**KF25 toggle clamp with lanyard**

**Who needs it and why**
Technicians open the joints of vacuum lines often, for leak tests and cleaning. They need a hand-operated toggle clamp that closes two KF25 flanges without a tool and without setting the force.

**What it fits**
- Clamping faces to ISO 2861, KF25: 40 mm rims, 15° cones, tubes up to 28 mm.
- Two 3.0 mm rims on a 3.9 mm centring ring: a 9.9 mm stack.
- A new 5 mm O-ring holds the stack about 1.1 mm wider. Pressing it home takes 500 to 950 N along the pipe.
- The clamp must take stacks within ±0.15 mm without adjustment. The worst tolerance sum, ±0.4 mm, is wanted.

**Use**
- Goes on and comes off sideways, with the flanges in place.
- Closes with no more than 60 N at the lever's end.
- Takes 100 N there in any lever position without lasting damage.
- Stays shut by itself. A second lock, kept on the lanyard, guards against lifting the lever by mistake.
- Lasts 5,000 openings.

**Size and mass**
- Shut, without lanyard and lock: within 80 x 90 mm across the pipe and 30 mm along it.
- No more than 140 g.

**Environment**
- Room air, -15 to 130 °C; wiped with alcohol.
- No grease, which could creep onto the seals.

**Volume and cost**
- 10,000 a year.
- A middle-priced product: cost matters, but safe closing comes first.

The designer's answer:

**What a small change in the stack does**

The 15° cones turn axial movement into a much larger radial one. One millimetre of stack moves each jaw 1 / (2 tan 15°) = 1.87 mm, or 3.7 mm for both. With the hinge 27.5 mm from the pipe's axis and the toggle 31 mm out on the other side, the leverage is 58.5 / 27.5 = 2.13. The toggle therefore sees about 8 mm per millimetre of stack.

- The required ±0.15 mm becomes ±1.2 mm at the toggle.
- A new O-ring, 1.1 mm proud, holds the lugs about 9 mm further apart than when shut, with the upper jaw 9 to 10° open.

These two numbers set the layout.

| Choice | Option | Result |
|---|---|---|
| Taking up the stack | Rigid link | Dead centre lies only about 0.25 mm above the rest position, so ±1.2 mm leaves it loose or stuck |
| | Threaded, adjustable link | The user would have to set each joint |
| | **Spring in the link** | 4 mm of travel, no setting |
| Closing on a new O-ring | Fingers squeeze the jaws | 950 N x tan 20.7° / 2.13 = 170 N at the lugs, too much for one hand |
| | **Hooked lever draws the lug down** | The lever does the work |
| Jaws and lever | Cast steel | About 70 g of aluminium would become about 200 g |
| | Moulded plastic | Creeps under a standing load at 130 °C |
| | **Cast aluminium** | Light, and stable at this heat |

**A spring that sets the force**

A U-shaped link straddles both lugs. Its slots ride on a slide pin in the lower lug. A coil spring stands on the link's floor and pushes the pin upward through a small saddle. When the lever lifts the link, the slots leave the pin and the spring alone sets the pull.

The spring has 2.4 mm wire, 13.5 mm outside diameter and 3.5 working coils, which gives about 71 N/mm. Its free length is 21 mm and its fitted length 18.2 mm, so the preload is 2.8 x 71 = 200 N. On a 9.9 mm stack the link rises 2.1 mm: 4.9 x 71 = 347 N. At the end of the slots the pull is 6.8 x 71 = 480 N, the most that the spring puts on the pieces in its path. The spring is then 14.2 mm long, clear of its solid 13.2 mm. Shear is 8 x 480 x 11.1 / (π x 2.4³) = 980 MPa before the curvature factor, so the spring is preset. Chrome-silicon wire suits the heat.

If the spring breaks, the slots catch the pin after another 1.9 mm. The upper jaw opens only about 2°.

**Hook first, toggle second**

The lever turns on a rivet at the top of the link. Its throat catches a lip on the upper lug with the jaw still 10° open. Pressing the lever draws the lip down, and the rounded nose drops into a hollow behind it. From there the lever rocks on its nose with a 13.5 mm crank.

On a nominal stack the largest moment comes about 50° before shut: 254 N x 4.9 mm = 1,240 N·mm. Over about 62 mm from nose to tip that is 20 N without friction. With friction I expect 40 to 50 N.

Shut, the crank lies about 8.5° past the line from rivet to slide pin, and the heel rests on the upper lug. Lifting the lever takes 347 N x 2.0 mm / 59 mm = 12 N, which is enough to stay shut but not to resist a snag. A 1.2 mm safety pin therefore passes through link and lever. Their holes are offset, so the pinned lever turns only about 3° against the link, of those 8.5°.

The lip stands 3.5 mm above the hollow. On a stack 0.15 mm thin the lever can rise 3.2 mm with rigid pieces, so the nose stays behind it. Play and give may add 0.7 mm, which is more than the lip covers. Then the spring alone keeps the nose in: lifting it over the lip takes (4.9 - 1.9 + 3.5) x 71 = 460 N.

**Jaws that wedge at the crown**

The groove is 9.8 mm wide at 40 mm diameter. It follows the rims over the middle 40° of each jaw. Toward the split its radius is 6 mm larger, so a stack not yet squeezed can enter. The root lies about 2.3 mm outside the rims. On flanges the lugs stay about 2 mm apart, so the pull goes into the flanges. A bonded PTFE film, 0.01 mm thick, keeps friction in the grooves to about 0.1, where bare aluminium could reach 0.4.

The bore is 31.4 mm for a 28 mm tube. Each jaw has a hinge ear of half width, and the two ears lap on one rivet.

**Keeping 19.3 mm over the link**

The jaws are 15.8 mm wide, the saddle 15.9 and the lever 16, all inside a 16.3 mm gap. The lower lug narrows to 12.4 mm, so the saddle fits round it. Shut, the lever follows the ring, with about 10 mm under its tip for a finger.

Thicker strip would widen the link, so link and saddle are bent from 301LN. It yields at 350 MPa, against 205 for annealed 304, and still stretches by 35% for the bends and bosses. In 304 the link's floor would be close to yield at 480 N.

**Pieces and processes at 10,000 a year**

| Piece | Material and process | What it asks of the shape |
|---|---|---|
| Jaws, lever | Aluminium A380, pressure die cast, drilled, tumbled; the jaws' grooves then sprayed with bonded PTFE | Parting in the middle plane, 2° draft, pockets in heavy places; slides for groove, hollow and throat |
| Link, saddle | 301LN strip (EN 1.4318), 1.5 mm, progressive die, passivated | One thickness, bend radius of one thickness, pressed bosses to centre the spring |
| Spring | Spring steel, coiled, ground, phosphated | Clear of solid at full travel |
| Hinge and lever rivets | C10C steel, cold headed, zinc plated | A shoulder takes the setting force and leaves 0.3 mm end play |
| Safety pin | 301 spring wire, formed | Open bends |
| Slide pin | Bought grooved pin, 3/16 x 7/8 inch | 4.8 mm hole with a lead-in |
| Lanyard | Bought eye, swage sleeve and FEP-coated stainless rope | Jacket stripped at the crimps |

**Trapping the spring during assembly**

1. Stand the spring on the link's floor and lay the saddle on it.
2. Bring in the lower jaw, squeeze the spring in a fixture and press the slide pin through.
3. Lay on the upper jaw, place the lever between the cheeks and set its rivet.
4. Crimp the lanyard with the safety pin in its loop.
5. Pass the hinge rivet through the eye and both ears, and set it.

**Check against the brief**

| Target | Verdict |
|---|---|
| KF25 faces, 28 mm tube | Met: 9.8 mm groove at 40 mm diameter, 15° flanks, 31.4 mm bore |
| Up to 950 N on the flanges | Met by the sum with the PTFE film and a nominal spring; worn, to be tested. A thin stack takes 1.2 mm of the link's rise, and play and give another (0.26 - 0.17) x 8 = 0.7 mm. At friction 0.1 that leaves (347 - 1.9 x 71) x 2.13 / tan(15° + 5.7°) = 1,200 N, and friction may grow to 0.18 before it falls to 950 N. Or the spring may lose 43 N; its load tolerance and set at 130 °C have to be worked out against that. Bare grooves at friction 0.4 would give 990 N on a nominal stack, but only about 600 N on a thin one. The film's friction after 5,000 openings is to be measured |
| Stack ±0.15 mm | Not shown for cast grooves. Nominal travel is enough: about -0.26 to +0.21 mm with rigid pieces; play and give may cut the thin side to -0.17 mm. A fresh film moves both ends 0.02 mm toward thin. That leaves 0.02 to 0.04 mm for the tolerances of groove and toggle together; if the die can't hold the groove's width within that, the groove must be machined |
| Stack ±0.4 mm (wanted) | Missed: it takes 6.4 mm at the toggle, and the slots give 4 mm. Question to the buyer: is it worth a deeper link, a longer spring and a higher lip? |
| On and off sideways | Met: the upper jaw opens 124° |
| 60 N to close | To be tested; 40 to 50 N expected on a nominal stack. One 0.15 mm thicker takes 308 N x 5.6 mm = 1,720 N·mm, so 55 to 69 N: the lever must be longer or its friction lower |
| 100 N on the lever | To be tested in every position. Thrown open is the worst: in annealed 304 the end of a slot may start to yield from about 75 N, in 301LN from 75 x 350 / 205 = 128 N. Shut, the arm sees about 30 MPa |
| Stays shut, second lock | Met: past centre and pinned; the lanyard reaches 136 mm, and the lock hole is 64 mm from the hinge |
| 5,000 openings | To be tested |
| 80 x 90 x 30 mm | Met: about 71 x 77 x 23 mm |
| 140 g | Met: 122 g, to be confirmed by weighing |
| -15 to 130 °C | To be tested; such clamps are usually rated -18 to 149 °C |
| No grease, alcohol wiping | Met: all pivots run dry, and the grooves' film is dry and cured |
| Middle price | Not costed; dies, pieces and assembly are still to be priced |

Weak spots:

- Aluminium slides dry on aluminium at the nose and may gall. This is open until the 5,000 openings are run; the remedy would be a steel insert in the hollow.
- If the jaws are squeezed nearly shut by hand and the link is pushed in past the lip, the nose can perch above its hollow. The lever then stalls and must be raised and hooked again. Before release, the lip or throat must be reshaped to prevent it.
- The pivots are riveted, so a worn clamp is replaced whole.

I won't release the clamp until the lip or throat is reshaped, the ±0.15 mm and the 60 N are shown, and the film, the spring and the link have passed their tests. The wider stack range can wait for the buyer's answer; the model below doesn't have it.

design.py (build123d, millimetres) builds the pieces and their assembly, and ends with product, the parts list, where each made piece names the folder of its shop programs. Its other words: bodies: what moves as one, the first standing still; joins: how the copies of a body hold; joints: a tree, each at 0 in the pose drawn; after: joints that move first; holds_by: the pair that keeps a setting, or hand, or load; flexible: thin and springy; stops: copies that meet at the end of a range; followers: pushed along until they touch; springs: their two ends; order: each copy with the way it comes from, and how far; show: about six seconds of the product at work; stands: false if it is held, hung or bolted down; mounted: what a wall, door or bench holds; set: formed after fitting; pushed: stays until it is moved on; part_of: the larger machine; in_place: wound, tied or threaded where it sits; yearly: how many are made in a year; spec: the ratings, loads, sizes and flows of such a product.

FILE: design.py
"""KF25 toggle clamp with lanyard. Pieces are drawn in XY, with the pipe along Z."""
from math import atan2, cos, degrees, radians, sin, tan

from build123d import *


AXIS_HEIGHT = 47

# Die castings
DRAFT, RECESS_DRAFT, CORE_DRAFT = 2, 20, 4.5
EDGE_R, INSIDE_R, RECESS_R, CORE_WEB = 0.7, 0.8, 0.5, 4

# Jaws, from the pipe's axis, at the parting line
BORE_R, RING_R, FACE_R, JAW_W = 15.7, 26, 22.7, 15.8
HINGE = Vector(27.5, 0)
EAR_END, EAR_TOP, EAR_DROP, SHOULDER = 31.2, 11, 5.2, 6.2
EAR_FLARE, EAR_ROOT, LUG_ROOT = 14, 30, 151  # degrees round the ring
LAP = 0.1  # the ears overlap, each this far off the middle plane
UPPER_SPLIT, LOWER_SPLIT = 1, 2.4
OVERSHUT = 2  # degrees that the empty jaws close further than on flanges
RIBS, RIB_W, RIB_STEP, RIB_ARC = 3, 1, 0.8, 114
FIELD_ARC, PANEL_ARC, FIELD_DEPTH, FIELD_RIM = 60, 54, 0.3, 0.9
MARK, MARK_D, MARK_DEPTH = (24, 8), 5.2, 0.3
STOP_AT, STOP_ARC, STOP_W, STOP_H = 141, 18, 5, 2  # a pad behind the lower jaw stops the open link's cheek

# Groove to ISO 2861, KF25: it takes two flanges on their centring ring. Sizes as cast, under a 0.01 mm PTFE film
FLANGE_R, STACK = 20, 9.9
GROOVE_W, FLANK, ROOT_R, MOUTH_W = 9.8, 15, 22.1, 13.6
RUN_OUT = 12  # degrees by which its ends flare, so that the ears swing clear of the rims
BEARING = 70  # the rims bear on the cone at each crown, from this angle off the split
LEAD_IN = 6  # nearer the split its radius is so much larger, to take a stack not yet squeezed
SEAT = (STACK - GROOVE_W) / 2 / tan(radians(FLANK)) / sin(radians(BEARING))  # from the pipe's axis to the groove's

# Slide pin in the lower lug: a 3/16 x 7/8 inch grooved pin, ASME B18.8.2 type E
PIN = Vector(-31, -14)
PIN_D, PIN_L, PIN_HOLE, PIN_CHAMFER = 4.76, 22.2, 4.8, 0.3
CREST_D, CREST_L = 4.9, 11  # its grooved middle as pressed in
LUG_R, LUG_W, WAIST_R = 4.5, 12.4, 7.4  # the lug's narrowed end turns inside the saddle
LUG_CORE_AT, LUG_CORE = (1.4, -7.2), (6.4, 4.6, 2)

# Link, from the slide pin; outlines are lists of (corner, radius)
SHEET, LINK_W, CHEEK_W, CHEEK_H, LINK_LEAN = 1.5, 19.3, 14.5, 46, 3
LINK_DROP = 26.9
CHEEK_TOP = [((CHEEK_W / 2, CHEEK_H), 3.6), ((1.9, CHEEK_H), 3.2), ((-CHEEK_W / 2, 34), 8)]
PIVOT, LOCK, LOCK_D = Vector(1.2, 31), Vector(3.5, 42.6), 2.6
SLOT_W, TRAVEL = 5.4, 4
SLOT_L, SLOT_MIDDLE = PIN_D + TRAVEL, -TRAVEL / 2
BOSS_D, BOSS_H, BOSS_R = 5, 1.2, 1.5  # punch and die round the bosses by this radius

# The spring stands on the link's floor and pushes on the slide pin through a saddle
SADDLE_W, SADDLE_DROP, SADDLE_BOSS = 15.9, 7.2, 4.4
SADDLE_EAR, SADDLE_CORNER, SADDLE_HOLE = 6, 5.5, 5.2
SPRING_D, SPRING_WIRE, SPRING_COILS = 13.5, 2.4, 3.5
SPRING_FREE = 21  # ends ground; 200 N of preload, 350 N on flanges at half of the travel
SPRING_L = LINK_DROP - SHEET - SADDLE_DROP

# Lever, from its rivet
LEVER_L, LEVER_W, TIP_R, PANEL_DEPTH = 57.5, 16, 5.5, 0.8
CRANK, CRANK_LEAN = 13.5, 7  # shut on flanges it lies 8 degrees past the link's line
NOSE_R, NOSE_BACK = 2.5, 70  # the nose is a hook, whose back rises at this angle
THROAT_L, THROAT_R, THROAT_PULL, SLIDE_DRAFT = 3, 2, 225, 5  # its throat catches the lug's lip and draws a new seal down
THROAT_CAM = [(Vector(-6.3, -5.3), 7), (Vector(-8.5, 5), 0)]  # leads the lip into the throat
HOLLOW_R, HOLLOW_WALL = 2.8, 71  # then the nose rocks in a hollow of the upper lug
LIP_R, LIP_DRAFT, LIP_WRAP = 1.3, 8, 150  # with rigid pieces, the lip is higher than the slots let the pinned lever rise
HEEL, HEEL_R = Vector(4.8, -7), 1  # the heel stops on the upper lug
BACKSTOP_AT, BACKSTOP_L, BACKSTOP_W = 12, 7.5, 3.4  # a rib behind its back stops it on the link, before it can pry on the upper lug
LEVER_LOCK_D, LOCK_LEAD = 2, 3  # it leads the link's hole by this angle, so the pinned lever stays past dead centre
LEVER_BACK = [((-7.2, 6), 5), ((-3.5, 12.5), 3), ((-1.4, 14.6), 2.5), ((29.4, 21.3), 40), ((50.6, 10.1), 12), ((LEVER_L, 9.5), 1.3)]
LEVER_BELLY = [((LEVER_L, 7.2), 1.3), ((50, 5.7), 12), ((21.7, 19.5), 27), ((7.3, -2.6), 1.5), ((HEEL.X + HEEL_R, -3.2), INSIDE_R)]
LEVER_PANEL = [((5.4, 14.3), 1.2), ((6.8, 0.8), 1.8, 30.5), ((27.6, 13.3), 2), ((27.4, 17.6), 2, -70)]
HEAD_CORE = [((-5.6, 4), 1.6), ((4.6, 4), 1.6), ((4, 8.8), 1.6), ((-2.8, 8.8), 1.6)]
REAR_CORE = [((6.4, 11.5), 2), ((7.4, 2.8), 2, 31), ((22, 12.9), 1.7), ((21.5, 16.5), 1.7, -70)]

# Shoulder rivets: head diameter, head height, shoulder length, grip. The shoulder leaves each pivot 0.3 of end play
EYE_T, PLAY = 0.8, 0.1
HINGE_RIVET = (7.2, 1.8, EYE_T + PLAY + JAW_W / 2 + LAP, EYE_T + PLAY + JAW_W)
LEVER_RIVET = (7.8, 2, LINK_W - SHEET, LINK_W)
SHANK_D, TAIL_D = 4.5, 3.5
SHANK_HOLE, TAIL_HOLE, CHEEK_HOLE = 4.6, 3.6, 4.7
HEAD_RIM, NECK_R = 0.3, 0.2
TAIL_WALL, TAIL_DEPTH, TAIL_ROLL, TAIL_H = 0.6, 0.8, 1, 0.8  # hollow tail

# Lanyard
EYE_D, EYE_HOLE, EYE_ANGLE = 8, 5.3, -22
BARREL_D, BARREL_FROM, BARREL_L, CRIMP_W = 3.3, 8, 6, 4.4
EYE_NECK = [(1.8, 3.2), (6, 1.5), (BARREL_FROM + 0.5, 1.2)]
ROPE_D, BARE_D, ROPE_Z = 1.6, 1.2, JAW_W / 2 + PLAY + BARREL_D / 2
ROPE_SAG = [(54, -8.8), (80.5, -14), (107, -15.8), (131, -14.6)]
ROPE_LOOP = [(158.5, -9.6, 2.5), (163, -8.9, 0), (166.5, -5.8, -2.7), (165.6, -1.3, -2.8),
             (161.3, 0, -1.8), (157.6, -1.6, -0.8), (154.8, -5.2, -0.2)]
SLEEVE, SLEEVE_ANGLE = Vector(146.8, -10.4), 19
SLEEVE_L, SLEEVE_W, SLEEVE_T, LEG_PITCH = 12, 4.2, 2.6, 1.7
CREASE_R, CREASE_DEPTH = 0.8, 0.25

# Safety pin, from its coil
COIL, COIL_LEAN = Vector(163.5, -10.8), 1.5
WIRE_D, COIL_R, COIL_TURNS, COIL_PITCH = 1.2, 5.3, 1.5, 1.3
LEG_L, ARM_DROP, KNEE_R, HOOK_R, HOOK_L = 36.3, 31.7, 2.5, 2.4, 2.5
COIL_RISE = COIL_TURNS * COIL_PITCH
HOOK_X = COIL_R - ((HOOK_R - WIRE_D)**2 - (HOOK_R - COIL_RISE)**2) ** 0.5  # the leg bears on the hook


def polar(radius, angle):
    return Vector(radius, 0).rotate(Axis.Z, angle)


def on_circle(radius, y, side):
    return Vector(side * (radius**2 - y**2) ** 0.5, y)


def on_flanges(point):
    """Where a point that moves with the upper jaw goes when flanges are in the clamp."""
    return HINGE + (point - HINGE).rotate(Axis.Z, -OVERSHUT)


RIVET = PIN + PIVOT.rotate(Axis.Z, LINK_LEAN)
NOSE = polar(CRANK, -90 - CRANK_LEAN)
NOSE_CHIN, NOSE_BROW = (NOSE + polar(NOSE_R, THROAT_PULL + side * (90 - SLIDE_DRAFT)) for side in (1, -1))
LEVER_LOCK = (LOCK - PIVOT).rotate(Axis.Z, LINK_LEAN + LOCK_LEAD)
NOSE_SEAT, LEDGE = on_flanges(RIVET + NOSE), on_flanges(RIVET + HEEL).Y
HOLLOW = NOSE_SEAT + (0, HOLLOW_R - NOSE_R)
LIP = HOLLOW + polar(HOLLOW_R + LIP_R, 180 + LIP_DRAFT)
LUG = Vector(PIN.X, -PIN.Y)


def outline(*corners):
    """A face from corners: (point, corner radius), and third the radius of an arc to the next corner, + clockwise."""
    with BuildSketch(mode=Mode.PRIVATE) as sketch:
        with BuildLine():
            for (here, _, *arc), (there, *_) in zip(corners, corners[1:] + corners[:1]):
                RadiusArc(here, there, *arc) if arc else Line(here, there)
        make_face()
        for point, radius, *_ in corners:
            if radius:
                fillet(sketch.vertices().sort_by_distance(Vector(point))[0], radius)
    return sketch.face()


def sector(inner, outer, arc, corner=RECESS_R):
    a, b = 90 - arc / 2, 90 + arc / 2
    return outline((polar(inner, a), corner), (polar(outer, a), corner, -outer),
                   (polar(outer, b), corner), (polar(inner, b), corner, inner))


def cast_half(face, parting, top):
    """One side of a casting: drafted from the parting plane, with its outer edge rounded."""
    plane = Plane.XY.offset(parting)
    with BuildPart(mode=Mode.PRIVATE) as half:
        with BuildSketch(plane):
            add(face)
        extrude(amount=abs(top - parting))
        draft(half.faces().filter_by(Plane.XY, reverse=True), plane, DRAFT)
        fillet(half.edges().group_by(Axis.Z)[-1], EDGE_R)
    return half.part if top > parting else half.part.mirror(plane)


def pocket(face, level, depth, taper=CORE_DRAFT, radius=INSIDE_R):
    """A drafted pocket that goes up into a casting from z = -level."""
    plane = Plane.XY.offset(-level)
    with BuildPart(mode=Mode.PRIVATE) as room:
        with BuildSketch(plane):
            add(face)
        extrude(amount=depth)
        draft(room.faces().filter_by(Plane.XY, reverse=True), plane, taper)
        if radius:
            fillet(room.edges().group_by(Axis.Z)[-1], radius)
    return room.part


def both_sides(room):
    return [room, room.mirror(Plane.XY)]


def recesses(face, level, depth):
    return both_sides(pocket(face, level, depth, RECESS_DRAFT, 0))


def cores(face, width):
    """Pockets that leave only a web in a heavy place."""
    return both_sides(pocket(face, width / 2, (width - CORE_WEB) / 2))


def channel(radius, length, lead_in=0):
    """An arc over +Y, whose sides open by the lead-in and whose ends run out straight."""
    seat, wide = polar(radius, BEARING), radius + lead_in
    start = polar(wide, RUN_OUT) - polar(lead_in, BEARING)
    end = start + polar(length, RUN_OUT - 90)
    return outline((start, 0, -wide), (seat, 0, -radius), ((-seat.X, seat.Y), 0, -wide),
                   ((-start.X, start.Y), 0), ((-end.X, end.Y), 0), (end, 0))


def groove(length=50):
    """The room of the two flanges, open toward -Y."""
    apex = FLANGE_R + GROOVE_W / 2 / tan(radians(FLANK))
    with BuildPart(mode=Mode.PRIVATE) as room:
        with BuildSketch():
            add(channel(apex, 3 * length, LEAD_IN))
        extrude(amount=MOUTH_W / 2, taper=90 - FLANK)
        with BuildSketch():
            add(channel(ROOT_R, length))
        extrude(amount=MOUTH_W, mode=Mode.INTERSECT)
        fillet(room.edges(Select.NEW).sort_by(Axis.Y)[1:], INSIDE_R)
        mirror(about=Plane.XY)
    return Pos(Y=SEAT) * room.part


def jaw(lug):
    """A half ring over +Y with its lug toward -X and, toward +X, a hinge ear of half its width."""
    back = [((EAR_END, EAR_TOP), 4.4), (polar(RING_R, EAR_ROOT), 5, -RING_R), *lug]
    flare = polar(BORE_R, EAR_FLARE)
    foot = flare + polar((flare.Y + EAR_DROP) / cos(radians(EAR_FLARE)), EAR_FLARE - 90)
    ear = [(flare, 0), (foot, 5.5), ((EAR_END, -EAR_DROP), 3.5)]
    shoulder = [(on_circle(BORE_R, SHOULDER, 1), 2.5), ((EAR_END, SHOULDER), 1.2)]
    top = JAW_W / 2
    with BuildPart() as part:
        add(cast_half(outline(*back, *ear), LAP, top))
        add(cast_half(outline(*back, *shoulder), LAP, -top))
        add(groove(), mode=Mode.SUBTRACT)
        for rib in range(RIBS):  # they step down toward the rim
            band = sector(FACE_R + rib * RIB_W, RING_R + 1, RIB_ARC - 2 * rib)
            add(recesses(band, top - rib * RIB_STEP, RIB_STEP), mode=Mode.SUBTRACT)
        field = sector(BORE_R - 1, RING_R, FIELD_ARC)
        panel = sector(BORE_R + FIELD_RIM, FACE_R - FIELD_RIM, PANEL_ARC)
        add(recesses(field, top, FIELD_DEPTH), mode=Mode.SUBTRACT)
        add(recesses(panel, top - FIELD_DEPTH, FIELD_DEPTH), mode=Mode.SUBTRACT)
    return part.part


def side_core(pull, *corners, length=70):
    """What a slide of the die clears along this angle. Free of draft and flash, these faces bear over the whole width."""
    way = polar(length, pull)
    with BuildPart(mode=Mode.PRIVATE) as room:
        with BuildSketch():
            add(outline(*corners, (corners[-1][0] + way, 0), (corners[0][0] + way, 0)))
        extrude(amount=LINK_W / 2, both=True)
    return room.part


def hollow():
    """The room over the upper lug's lip, its hollow and the wall that leads the nose in."""
    crest, foot = LIP + polar(LIP_R, LIP_WRAP), HOLLOW + polar(HOLLOW_R, HOLLOW_WALL - 90)
    brink = foot + polar((LEDGE - EDGE_R - foot.Y) / sin(radians(HOLLOW_WALL)), HOLLOW_WALL)
    return side_core(90, (crest + polar(LIP_R, LIP_WRAP + 90), 0), (crest, 0, LIP_R), (LIP + polar(LIP_R, LIP_DRAFT), 0, -HOLLOW_R),
                     (foot, 0), (brink, 1.5), (brink + polar(2, HOLLOW_WALL / 2), 0))


def make_upper_jaw(drilled=True):
    end = LIP.X - LIP_R
    toe, tip = (on_flanges(Vector(x, -LOWER_SPLIT)) for x in (end, PIN.X + 1))  # the lugs meet here only in an empty clamp
    lug = [(on_circle(RING_R, LEDGE, -1), 2), ((end, LEDGE), 1.5), ((end, toe.Y), 5), (tip, 1.5), ((tip.X + 2, UPPER_SPLIT), 1.5),
           (on_circle(BORE_R, UPPER_SPLIT, -1), 3.5, BORE_R)]
    with BuildPart() as part:
        add(jaw(lug))
        add(hollow(), mode=Mode.SUBTRACT)
        with BuildSketch(Plane.XY.offset(JAW_W / 2 - MARK_DEPTH)):
            with Locations(MARK):
                Circle(MARK_D / 2)
        extrude(amount=MARK_DEPTH, taper=-RECESS_DRAFT, mode=Mode.SUBTRACT)
        if drilled:
            with Locations(HINGE):
                Hole(SHANK_HOLE / 2)
    return part.part


def make_lower_jaw(drilled=True):
    """Drawn like the upper jaw, and turned over about X in the product."""
    neck = polar(RING_R, LUG_ROOT)
    lug = [(neck, 1.5), ((LUG.X + LUG_R, neck.Y), 1), (LUG + (LUG_R, 0), 0, -LUG_R), (LUG + (0, LUG_R), 0, -LUG_R),
           (LUG - (LUG_R, 0), 0), ((LUG.X - LUG_R, LOWER_SPLIT), 1.5), (on_circle(BORE_R, LOWER_SPLIT, -1), 3.5, BORE_R)]
    waist = Pos(LUG) * Circle(WAIST_R)
    core = Pos(LUG + LUG_CORE_AT) * RectangleRounded(*LUG_CORE)
    stop = Rot(Z=STOP_AT - 90) * sector(RING_R - STOP_W, RING_R, STOP_ARC, 1.5)
    with BuildPart() as part:
        add(jaw(lug))
        add(recesses(waist, JAW_W / 2, (JAW_W - LUG_W) / 2), mode=Mode.SUBTRACT)
        add(cores(core, JAW_W), mode=Mode.SUBTRACT)
        add(cast_half(stop, LAP, JAW_W / 2 + STOP_H) - groove())
        if drilled:
            with Locations(HINGE):
                Hole(TAIL_HOLE / 2)
            with Locations(LUG + (0, 0, LUG_W / 2)):
                CounterSinkHole(PIN_HOLE / 2, PIN_HOLE / 2 + PIN_CHAMFER, counter_sink_angle=90)
    return part.part


def rear_core():
    """The pocket in the lever's rear panel, which reaches past the parting plane."""
    floor = LEVER_W / 2 - PANEL_DEPTH
    return pocket(outline(*REAR_CORE), floor, 2 * floor - CORE_WEB)


def throat():
    """The room round the lever's nose and in the throat above it."""
    corner = NOSE_BROW - polar(THROAT_L, THROAT_PULL + SLIDE_DRAFT)
    return side_core(THROAT_PULL, (NOSE_CHIN + polar(NOSE_R, THROAT_PULL + 90), 0), (NOSE_CHIN, 0, NOSE_R), (NOSE_BROW, 0),
                     (corner, THROAT_R), *THROAT_CAM)


def make_lever(drilled=True):
    root, low = (NOSE_CHIN + polar((y - NOSE_CHIN.Y) / sin(radians(NOSE_BACK)), NOSE_BACK) for y in (HEEL.Y, NOSE.Y - 2 * NOSE_R))
    nose = [(HEEL + (HEEL_R, 0), HEEL_R), (root, INSIDE_R), (low, 1.5), ((NOSE.X - 2 * NOSE_R, low.Y), 1.5)]
    tip = (LEVER_L - LEVER_W / 2 * tan(radians(CORE_DRAFT)), LEVER_W / 2 + 0.1)
    head, crown = (Vector(corner) for corner, _ in LEVER_BACK[2:4])
    back = Plane(head, x_dir=crown - head, z_dir=(0, 0, 1))
    backstop = back * Pos(BACKSTOP_AT, -BACKSTOP_W / 2) * SlotOverall(BACKSTOP_L, BACKSTOP_W)
    with BuildPart() as part:
        add(cast_half(outline(*LEVER_BACK, *LEVER_BELLY, *nose), 0, LEVER_W / 2))
        with BuildSketch(Plane.XZ):  # rounds the finger tip
            add(outline(((-LEVER_L, 0), 0), ((LEVER_L + 0.1, 0), 0), (tip, TIP_R), ((-LEVER_L, LEVER_W), 0)))
        extrude(amount=LEVER_L, both=True, mode=Mode.INTERSECT)
        mirror(about=Plane.XY)
        add(throat(), mode=Mode.SUBTRACT)
        add(recesses(outline(*LEVER_PANEL), LEVER_W / 2, PANEL_DEPTH), mode=Mode.SUBTRACT)
        add(cores(outline(*HEAD_CORE), LEVER_W), mode=Mode.SUBTRACT)
        add(rear_core(), mode=Mode.SUBTRACT)
        add(cast_half(backstop, 0, -LEVER_W / 2 - STOP_H))
        if drilled:
            Hole(SHANK_HOLE / 2)
            with Locations(LEVER_LOCK):
                Hole(LEVER_LOCK_D / 2)
    return part.part


def stirrup(width, drop, cheek, top):
    """A U of sheet, bent at a radius of one thickness."""
    with BuildPart(mode=Mode.PRIVATE) as part:
        with BuildSketch(Plane.ZY):
            for wall, mode in ((0, Mode.ADD), (SHEET, Mode.SUBTRACT)):
                with Locations((0, wall - drop)):
                    RectangleRounded(width - 2 * wall, 4 * drop, 2 * SHEET - wall, align=(Align.CENTER, Align.MIN), mode=mode)
        extrude(amount=cheek, both=True)
        with BuildSketch():
            add(outline(((-cheek / 2, -drop), 0), ((cheek / 2, -drop), 0), *top))
        extrude(amount=width, both=True, mode=Mode.INTERSECT)
    return part.part


def boss(plane, top):
    """Pressed into a floor, it centres an end of the spring."""
    return Solid.make_cone(top / 2 + BOSS_H, top / 2, BOSS_H, plane)


def make_link():
    underside = Plane.ZX.offset(-LINK_DROP)
    with BuildPart() as part:
        add(stirrup(LINK_W, LINK_DROP, CHEEK_W, CHEEK_TOP))
        add(boss(underside.offset(SHEET), BOSS_D))
        add(boss(underside, BOSS_D), mode=Mode.SUBTRACT)
        with BuildSketch():
            with Locations((0, SLOT_MIDDLE)):
                SlotOverall(SLOT_L, SLOT_W, rotation=90)
            with Locations(PIVOT):
                Circle(TAIL_HOLE / 2)
            with Locations(LOCK):
                Circle(LOCK_D / 2)
        extrude(amount=LINK_W, both=True, mode=Mode.SUBTRACT)
        with BuildSketch(), Locations(PIVOT):  # the rivet's shoulder passes the front cheek and bears on the rear one
            Circle(CHEEK_HOLE / 2)
        extrude(amount=LINK_W, mode=Mode.SUBTRACT)
    return part.part


def make_spring_saddle():
    top = [((side * SADDLE_EAR, SADDLE_EAR), SADDLE_CORNER) for side in (1, -1)]
    inside = Plane.XZ.offset(SADDLE_DROP - SHEET)
    with BuildPart() as part:
        add(stirrup(SADDLE_W, SADDLE_DROP, 2 * SADDLE_EAR, top))
        add(boss(inside.offset(SHEET), SADDLE_BOSS))
        add(boss(inside, SADDLE_BOSS), mode=Mode.SUBTRACT)
        Hole(SADDLE_HOLE / 2)
    return part.part


def make_spring():  # the room that its coils take
    with BuildPart() as part:
        with BuildSketch():
            Circle(SPRING_D / 2)
            Circle(SPRING_D / 2 - SPRING_WIRE, mode=Mode.SUBTRACT)
        extrude(amount=SPRING_L)
    return part.part


def make_slide_pin():
    with BuildPart() as part:
        Cylinder(PIN_D / 2, PIN_L)
        chamfer(part.edges().filter_by(GeomType.CIRCLE), PIN_CHAMFER)
        Cylinder(CREST_D / 2, CREST_L)  # the crests of its three grooves
    return part.part


def rivet(head_d, head_h, shoulder, grip):
    """Domed head on z = 0. The last piece of the grip is held between the shoulder and the rolled rim of the hollow tail."""
    shank, tail = SHANK_D / 2, TAIL_D / 2
    bore, roll = tail - TAIL_WALL, tail + TAIL_ROLL
    with BuildPart() as part:
        with BuildSketch(Plane.XZ):
            add(outline(((0, head_h), 0, dome_radius(head_d, head_h)), ((head_d / 2, HEAD_RIM), 0), ((head_d / 2, 0), 0),
                        ((shank, 0), NECK_R), ((shank, -shoulder), 0), ((tail, -shoulder), 0),
                        ((tail, -grip), 0), ((roll, -grip), 0), ((roll, -grip - TAIL_H), TAIL_WALL),
                        ((bore, -grip - TAIL_H), TAIL_WALL), ((bore, TAIL_DEPTH - grip), 0), ((0, TAIL_DEPTH - grip), 0)))
        revolve(axis=Axis.Z)
    return part.part


def dome_radius(head_d, head_h):
    rise = head_h - HEAD_RIM
    return (head_d**2 / 4 + rise**2) / (2 * rise)


def make_hinge_rivet():
    return rivet(*HINGE_RIVET)


def make_lever_rivet():
    return rivet(*LEVER_RIVET)


def make_eye():
    """Bare crimp terminal, with the swelling that the crimp leaves on its barrel."""
    barrel = Plane((BARREL_FROM, 0, BARREL_D / 2), x_dir=(0, 1, 0), z_dir=(1, 0, 0))
    with BuildPart() as part:
        with BuildSketch():
            Circle(EYE_D / 2)
            Polygon(*[(x, -y) for x, y in EYE_NECK], *reversed(EYE_NECK), align=None)
            Circle(EYE_HOLE / 2, mode=Mode.SUBTRACT)
        extrude(amount=EYE_T)
        with BuildSketch(barrel):
            Circle(BARREL_D / 2)
        extrude(amount=BARREL_L)
        with Locations(barrel.offset(BARREL_L / 2).origin):
            Cylinder(CRIMP_W / 2, BARREL_D / 3)
        with BuildSketch(barrel):
            Circle(BARE_D / 2)
        extrude(amount=BARREL_L, mode=Mode.SUBTRACT)
    return part.part


def make_sleeve():
    """As swaged, longer and flatter than it is bought, with a crease between the two legs."""
    with BuildPart() as part:
        with BuildSketch(Plane.YZ):
            RectangleRounded(SLEEVE_W, SLEEVE_T, 1)
        extrude(amount=SLEEVE_L / 2, both=True)
        fillet(part.edges().filter_by(Axis.X, reverse=True), 0.25)
        with Locations(Plane.YZ), GridLocations(LEG_PITCH, 0, 2, 1):
            Hole(BARE_D / 2)
        with Locations(Plane.YZ), GridLocations(0, SLEEVE_T + 2 * (CREASE_R - CREASE_DEPTH), 1, 2):
            Hole(CREASE_R)
    return part.part


def make_rope():
    """From the eye, through the sleeve, round the safety pin's coil and back through the sleeve."""
    out, along, across = polar(1, EYE_ANGLE), polar(1, SLEEVE_ANGLE), polar(LEG_PITCH / 2, SLEEVE_ANGLE + 90)
    reach = along * (SLEEVE_L / 2 + 0.3)
    with BuildPart() as part:
        with BuildLine() as path:
            crimp = Line(HINGE + out * BARREL_FROM, HINGE + out * (BARREL_FROM + BARREL_L + 0.3))
            leg = Line(SLEEVE - across - reach, SLEEVE - across + reach)
            tail = Line(SLEEVE + across + reach, SLEEVE + across - reach * 1.1)
            Spline(crimp @ 1, *ROPE_SAG, leg @ 0, tangents=(out, along), tangent_scalars=(1, 1))
            Spline(leg @ 1, *ROPE_LOOP, tail @ 0, tangents=(along, -along), tangent_scalars=(1, 1))
        with BuildSketch(Plane(crimp @ 0, z_dir=out)):
            Circle(ROPE_D / 2)
        sweep(path=path.wire())
        for bare in (crimp, leg, tail):  # the jacket is stripped, so that eye and sleeve grip the strands
            with BuildSketch(Plane(bare @ 0, z_dir=bare % 0)):
                Circle(ROPE_D / 2 + 2 * PLAY)
                Circle(BARE_D / 2, mode=Mode.SUBTRACT)
            extrude(amount=bare.length, mode=Mode.SUBTRACT)
    return part.part


def make_safety_pin():
    """A straight leg, a coil, and an arm whose hook holds the leg against the coil's spring."""
    with BuildPart() as part:
        with BuildLine() as path:
            leg = Line((COIL_R, -LEG_L), (COIL_R, 0))
            coil = Helix(COIL_PITCH, COIL_RISE, COIL_R)
            arm = FilletPolyline(coil @ 1, (-COIL_R, -ARM_DROP, COIL_RISE), (HOOK_X, -ARM_DROP, COIL_RISE), radius=KNEE_R)
            hook = TangentArc(arm @ 1, arm @ 1 - (0, 0, 2 * HOOK_R), tangent=(1, 0, 0))
            Line(hook @ 1, hook @ 1 - (HOOK_L, 0, 0))
        with BuildSketch(Plane(leg @ 0, z_dir=leg % 0)):
            Circle(WIRE_D / 2)
        sweep(path=path.wire())
    return part.part


def toggle(crank):
    """Joint values with the nose in its hollow on flanges, and the lever lifted by this angle."""
    reach = NOSE_SEAT - NOSE.rotate(Axis.Z, crank) - PIN
    length = (reach.length**2 - PIVOT.X**2) ** 0.5
    swing = degrees(atan2(-reach.X, reach.Y) + atan2(PIVOT.X, length)) - LINK_LEAN
    return {"swing": round(swing, 2), "lever": round(crank - swing, 2)}


FRAME = Location((0, 0, AXIS_HEIGHT), (90, 0, 0))
LINK = FRAME * Pos(PIN) * Rot(Z=LINK_LEAN)


def at(point, place=FRAME):
    return list((place * Pos(point)).position)


if __name__ == "__main__":
    assembly = Compound(children=[
        FRAME * Rot(X=180) * make_lower_jaw(),  # Lower jaw-1
        FRAME * Pos(HINGE) * Rot(Z=OVERSHUT) * Pos(-HINGE) * make_upper_jaw(),  # Upper jaw-1
        FRAME * Pos(HINGE) * Pos(Z=JAW_W / 2 + EYE_T + PLAY) * make_hinge_rivet(),  # Hinge rivet-1
        LINK * make_slide_pin(),  # Slide pin-1
        LINK * make_link(),  # Link-1
        LINK * make_spring_saddle(),  # Spring saddle-1
        LINK * Pos(Y=SHEET - LINK_DROP) * Rot(X=-90) * make_spring(),  # Spring-1
        FRAME * Pos(RIVET) * make_lever(),  # Lever-1
        FRAME * Pos(RIVET) * Pos(Z=LINK_W / 2) * make_lever_rivet(),  # Lever rivet-1
        FRAME * Pos(HINGE) * Pos(Z=JAW_W / 2 + PLAY) * Rot(Z=EYE_ANGLE) * make_eye(),  # Eye-1
        FRAME * Pos(Z=ROPE_Z) * make_rope(),  # Rope-1
        FRAME * Pos(SLEEVE) * Pos(Z=ROPE_Z) * Rot(Z=SLEEVE_ANGLE) * make_sleeve(),  # Sleeve-1
        FRAME * Pos(COIL) * Pos(Z=ROPE_Z - COIL_RISE / 2) * Rot(Z=COIL_LEAN) * make_safety_pin(),  # Safety pin-1
    ])

FRONT, UP_LINK = [0, -1, 0], list(LINK.y_axis.direction)
SWING, THROW = 35.5, 178
TOGGLE = [*map(toggle, (0, 26, 52))]  # from shut until the spring is back at its preload
CATCH = [{"jaw": OVERSHUT + 3.2, "swing": 28, "lever": 62}, {"jaw": OVERSHUT + 10, "swing": 25.7, "lever": 104}]  # the throat holds the lip
OPEN = {"swing": SWING, "lever": 150}  # the lever hangs clear of the upper jaw
product = {
    "name": "KF25 toggle clamp with lanyard",
    "yearly": 10000,
    "pieces": {
        "Lower jaw": {"folder": "lower_jaw", "material": "aluminium A380", "finish": "aluminium"},
        "Upper jaw": {"folder": "upper_jaw", "material": "aluminium A380", "finish": "aluminium"},
        "Lever": {"folder": "lever", "material": "aluminium A380", "finish": "aluminium"},
        "Link": {"folder": "link", "material": "stainless steel 301LN", "finish": "stainless steel"},
        "Spring saddle": {"folder": "spring_saddle", "material": "stainless steel 301LN", "finish": "stainless steel"},
        "Spring": {"folder": "spring", "material": "spring steel", "finish": "blackened steel"},  # chrome-silicon wire, for the heat
        "Slide pin": {"bought": "centre-grooved pin 3/16 x 7/8 inch, ASME B18.8.2 type E", "material": "steel", "finish": "zinc steel", "grams": 3.1},
        "Hinge rivet": {"folder": "hinge_rivet", "material": "cold-heading steel C10C", "finish": "zinc steel", "set": True},
        "Lever rivet": {"folder": "lever_rivet", "material": "cold-heading steel C10C", "finish": "zinc steel", "set": True},
        "Safety pin": {"folder": "safety_pin", "material": "stainless spring steel 301", "finish": "stainless steel", "flexible": True},
        "Eye": {"bought": "bare crimp ring terminal M5, 1.5 mm2", "material": "copper, tinned", "finish": "tin", "grams": 0.7},
        "Rope": {"bought": "stainless wire rope 7x7, 1.2 mm, FEP coated to 1.6 mm", "material": "stainless steel 304",
                 "finish": "#a5a5a0 plastic", "grams": 1.2, "flexible": True},
        "Sleeve": {"bought": "oval swage sleeve for 1.2 mm rope", "material": "aluminium", "finish": "aluminium", "grams": 0.3},
    },
    # the lanyard is limp, and its safety pin goes through the lock holes of link and lever
    "bodies": {"frame": ["Lower jaw-1"], "upper jaw": ["Upper jaw-1"], "saddle": ["Spring saddle-1"],
               "link": ["Link-1", "Lever rivet-1", "Spring-1"], "lever": ["Lever-1"],
               "lanyard": ["Eye-1", "Rope-1", "Sleeve-1", "Safety pin-1"]},
    "joins": [["Slide pin-1", "Lower jaw-1", "press"], ["Hinge rivet-1", "Lower jaw-1", "stake"], ["Lever rivet-1", "Link-1", "stake"],
              ["Eye-1", "Rope-1", "crimp"], ["Sleeve-1", "Rope-1", "crimp"], ["Rope-1", "Safety pin-1", "linked"]],
    "joints": [
        {"name": "jaw", "type": "hinge", "on": "frame", "moves": "upper jaw", "at": at(HINGE), "axis": [0, 1, 0], "range": [0, 124.5],
         "after": OPEN, "holds_by": "hand"},
        {"name": "swing", "type": "hinge", "on": "frame", "moves": "saddle", "at": at(PIN), "axis": FRONT, "range": [-0.6, SWING],
         "holds_by": "hand"},  # the lip locks it until the lever is raised; with the jaws open it folds further in
        {"name": "stroke", "type": "slide", "on": "saddle", "moves": "link", "at": at(PIN), "axis": UP_LINK, "range": [0, TRAVEL]},
        # shut on flanges, the spring holds the lever past dead centre on its heel; raised, it swings free and pushes the link out
        {"name": "lever", "type": "hinge", "on": "link", "moves": "lever", "at": at(RIVET), "axis": FRONT, "range": [0, THROW],
         "holds_by": ["Lever-1", "Upper jaw-1"]},
        {"name": "eye", "type": "hinge", "on": "frame", "moves": "lanyard", "at": at(HINGE), "axis": FRONT,
         "holds_by": "hand"},  # the eye swivels under the rivet's head; let go, the lanyard hangs down
    ],
    "stops": [{"joint": "swing", "at": SWING, "between": ["Link-1", "Lower jaw-1"]},
              {"joint": "lever", "at": THROW, "between": ["Lever-1", "Link-1"]},
              {"joint": "jaw", "at": 0, "between": ["Upper jaw-1", "Lower jaw-1"]},
              *[{"joint": "stroke", "at": end, "between": ["Link-1", "Slide pin-1"]} for end in (0, TRAVEL)]],
    "followers": [{"joint": "stroke", "between": ["Lever-1", "Upper jaw-1"], "toward": -1},
                  {"joint": "swing", "between": ["Lever-1", "Upper jaw-1"], "pushed": True}],
    "springs": [{"copy": "Spring-1", "from": ["link", at((0, SHEET - LINK_DROP), LINK)], "to": ["saddle", at((0, -SADDLE_DROP), LINK)]}],
    "order": [
        {"put": ["Link-1"]},
        {"put": ["Spring-1"], "from": UP_LINK, "travel": 75},
        {"put": ["Spring saddle-1"], "from": UP_LINK, "travel": 55},
        {"put": ["Lower jaw-1"], "from": UP_LINK, "travel": 70},  # a fixture holds the spring squeezed until the pin is in
        {"put": ["Slide pin-1"], "from": [0, 1, 0], "travel": 24},  # it pushes a pilot pin out, and ends on the fixture's depth stop
        {"put": ["Upper jaw-1"], "from": [0, 0, 1], "travel": 45},
        {"put": ["Lever-1"], "from": UP_LINK, "travel": 30},
        {"put": ["Lever rivet-1"], "from": FRONT, "travel": 24},
        {"group": "lanyard", "steps": [
            {"put": ["Safety pin-1", "Sleeve-1", "Eye-1"]},
            {"put": ["Rope-1"], "in_place": "threaded"}]},
        {"put": ["@lanyard"], "from": FRONT, "travel": 10},
        {"put": ["Hinge rivet-1"], "from": FRONT, "travel": 22},
    ],
    "show": [{"move": {"jaw": OVERSHUT, **TOGGLE[0]}, "seconds": 0.3},
             *[{"move": pose, "seconds": 0.3, "steady": True} for pose in TOGGLE[1:]],
             *[{"move": pose, "seconds": 0.3, "steady": True} for pose in CATCH],
             {"move": OPEN, "seconds": 0.5},
             {"move": {"jaw": 70}, "seconds": 0.8},
             {"move": {"jaw": CATCH[-1]["jaw"]}, "seconds": 0.8},
             *[{"move": pose, "seconds": 0.5, "steady": True} for pose in CATCH[::-1]],
             *[{"move": {"jaw": OVERSHUT, **pose}, "seconds": 0.4, "steady": True} for pose in TOGGLE[::-1]]],
    "stands": False,
    "mounted": ["Lower jaw-1"],  # both jaws hang on the line's flanges
    "part_of": "vacuum line",
    "spec": {"mates": [["Lower jaw-1", "KF25 clamp", at((0, -SEAT)), FRONT]], "mbar": 1e-7, "range_c": [-18, 149], "grams": 122,
             "loads": [{"joint": "lever", "newtons": 100},
                       {"on": "Upper jaw-1", "newtons": 950, "way": [0, 0, 1], "at": at((0, FLANGE_R))}]},
}
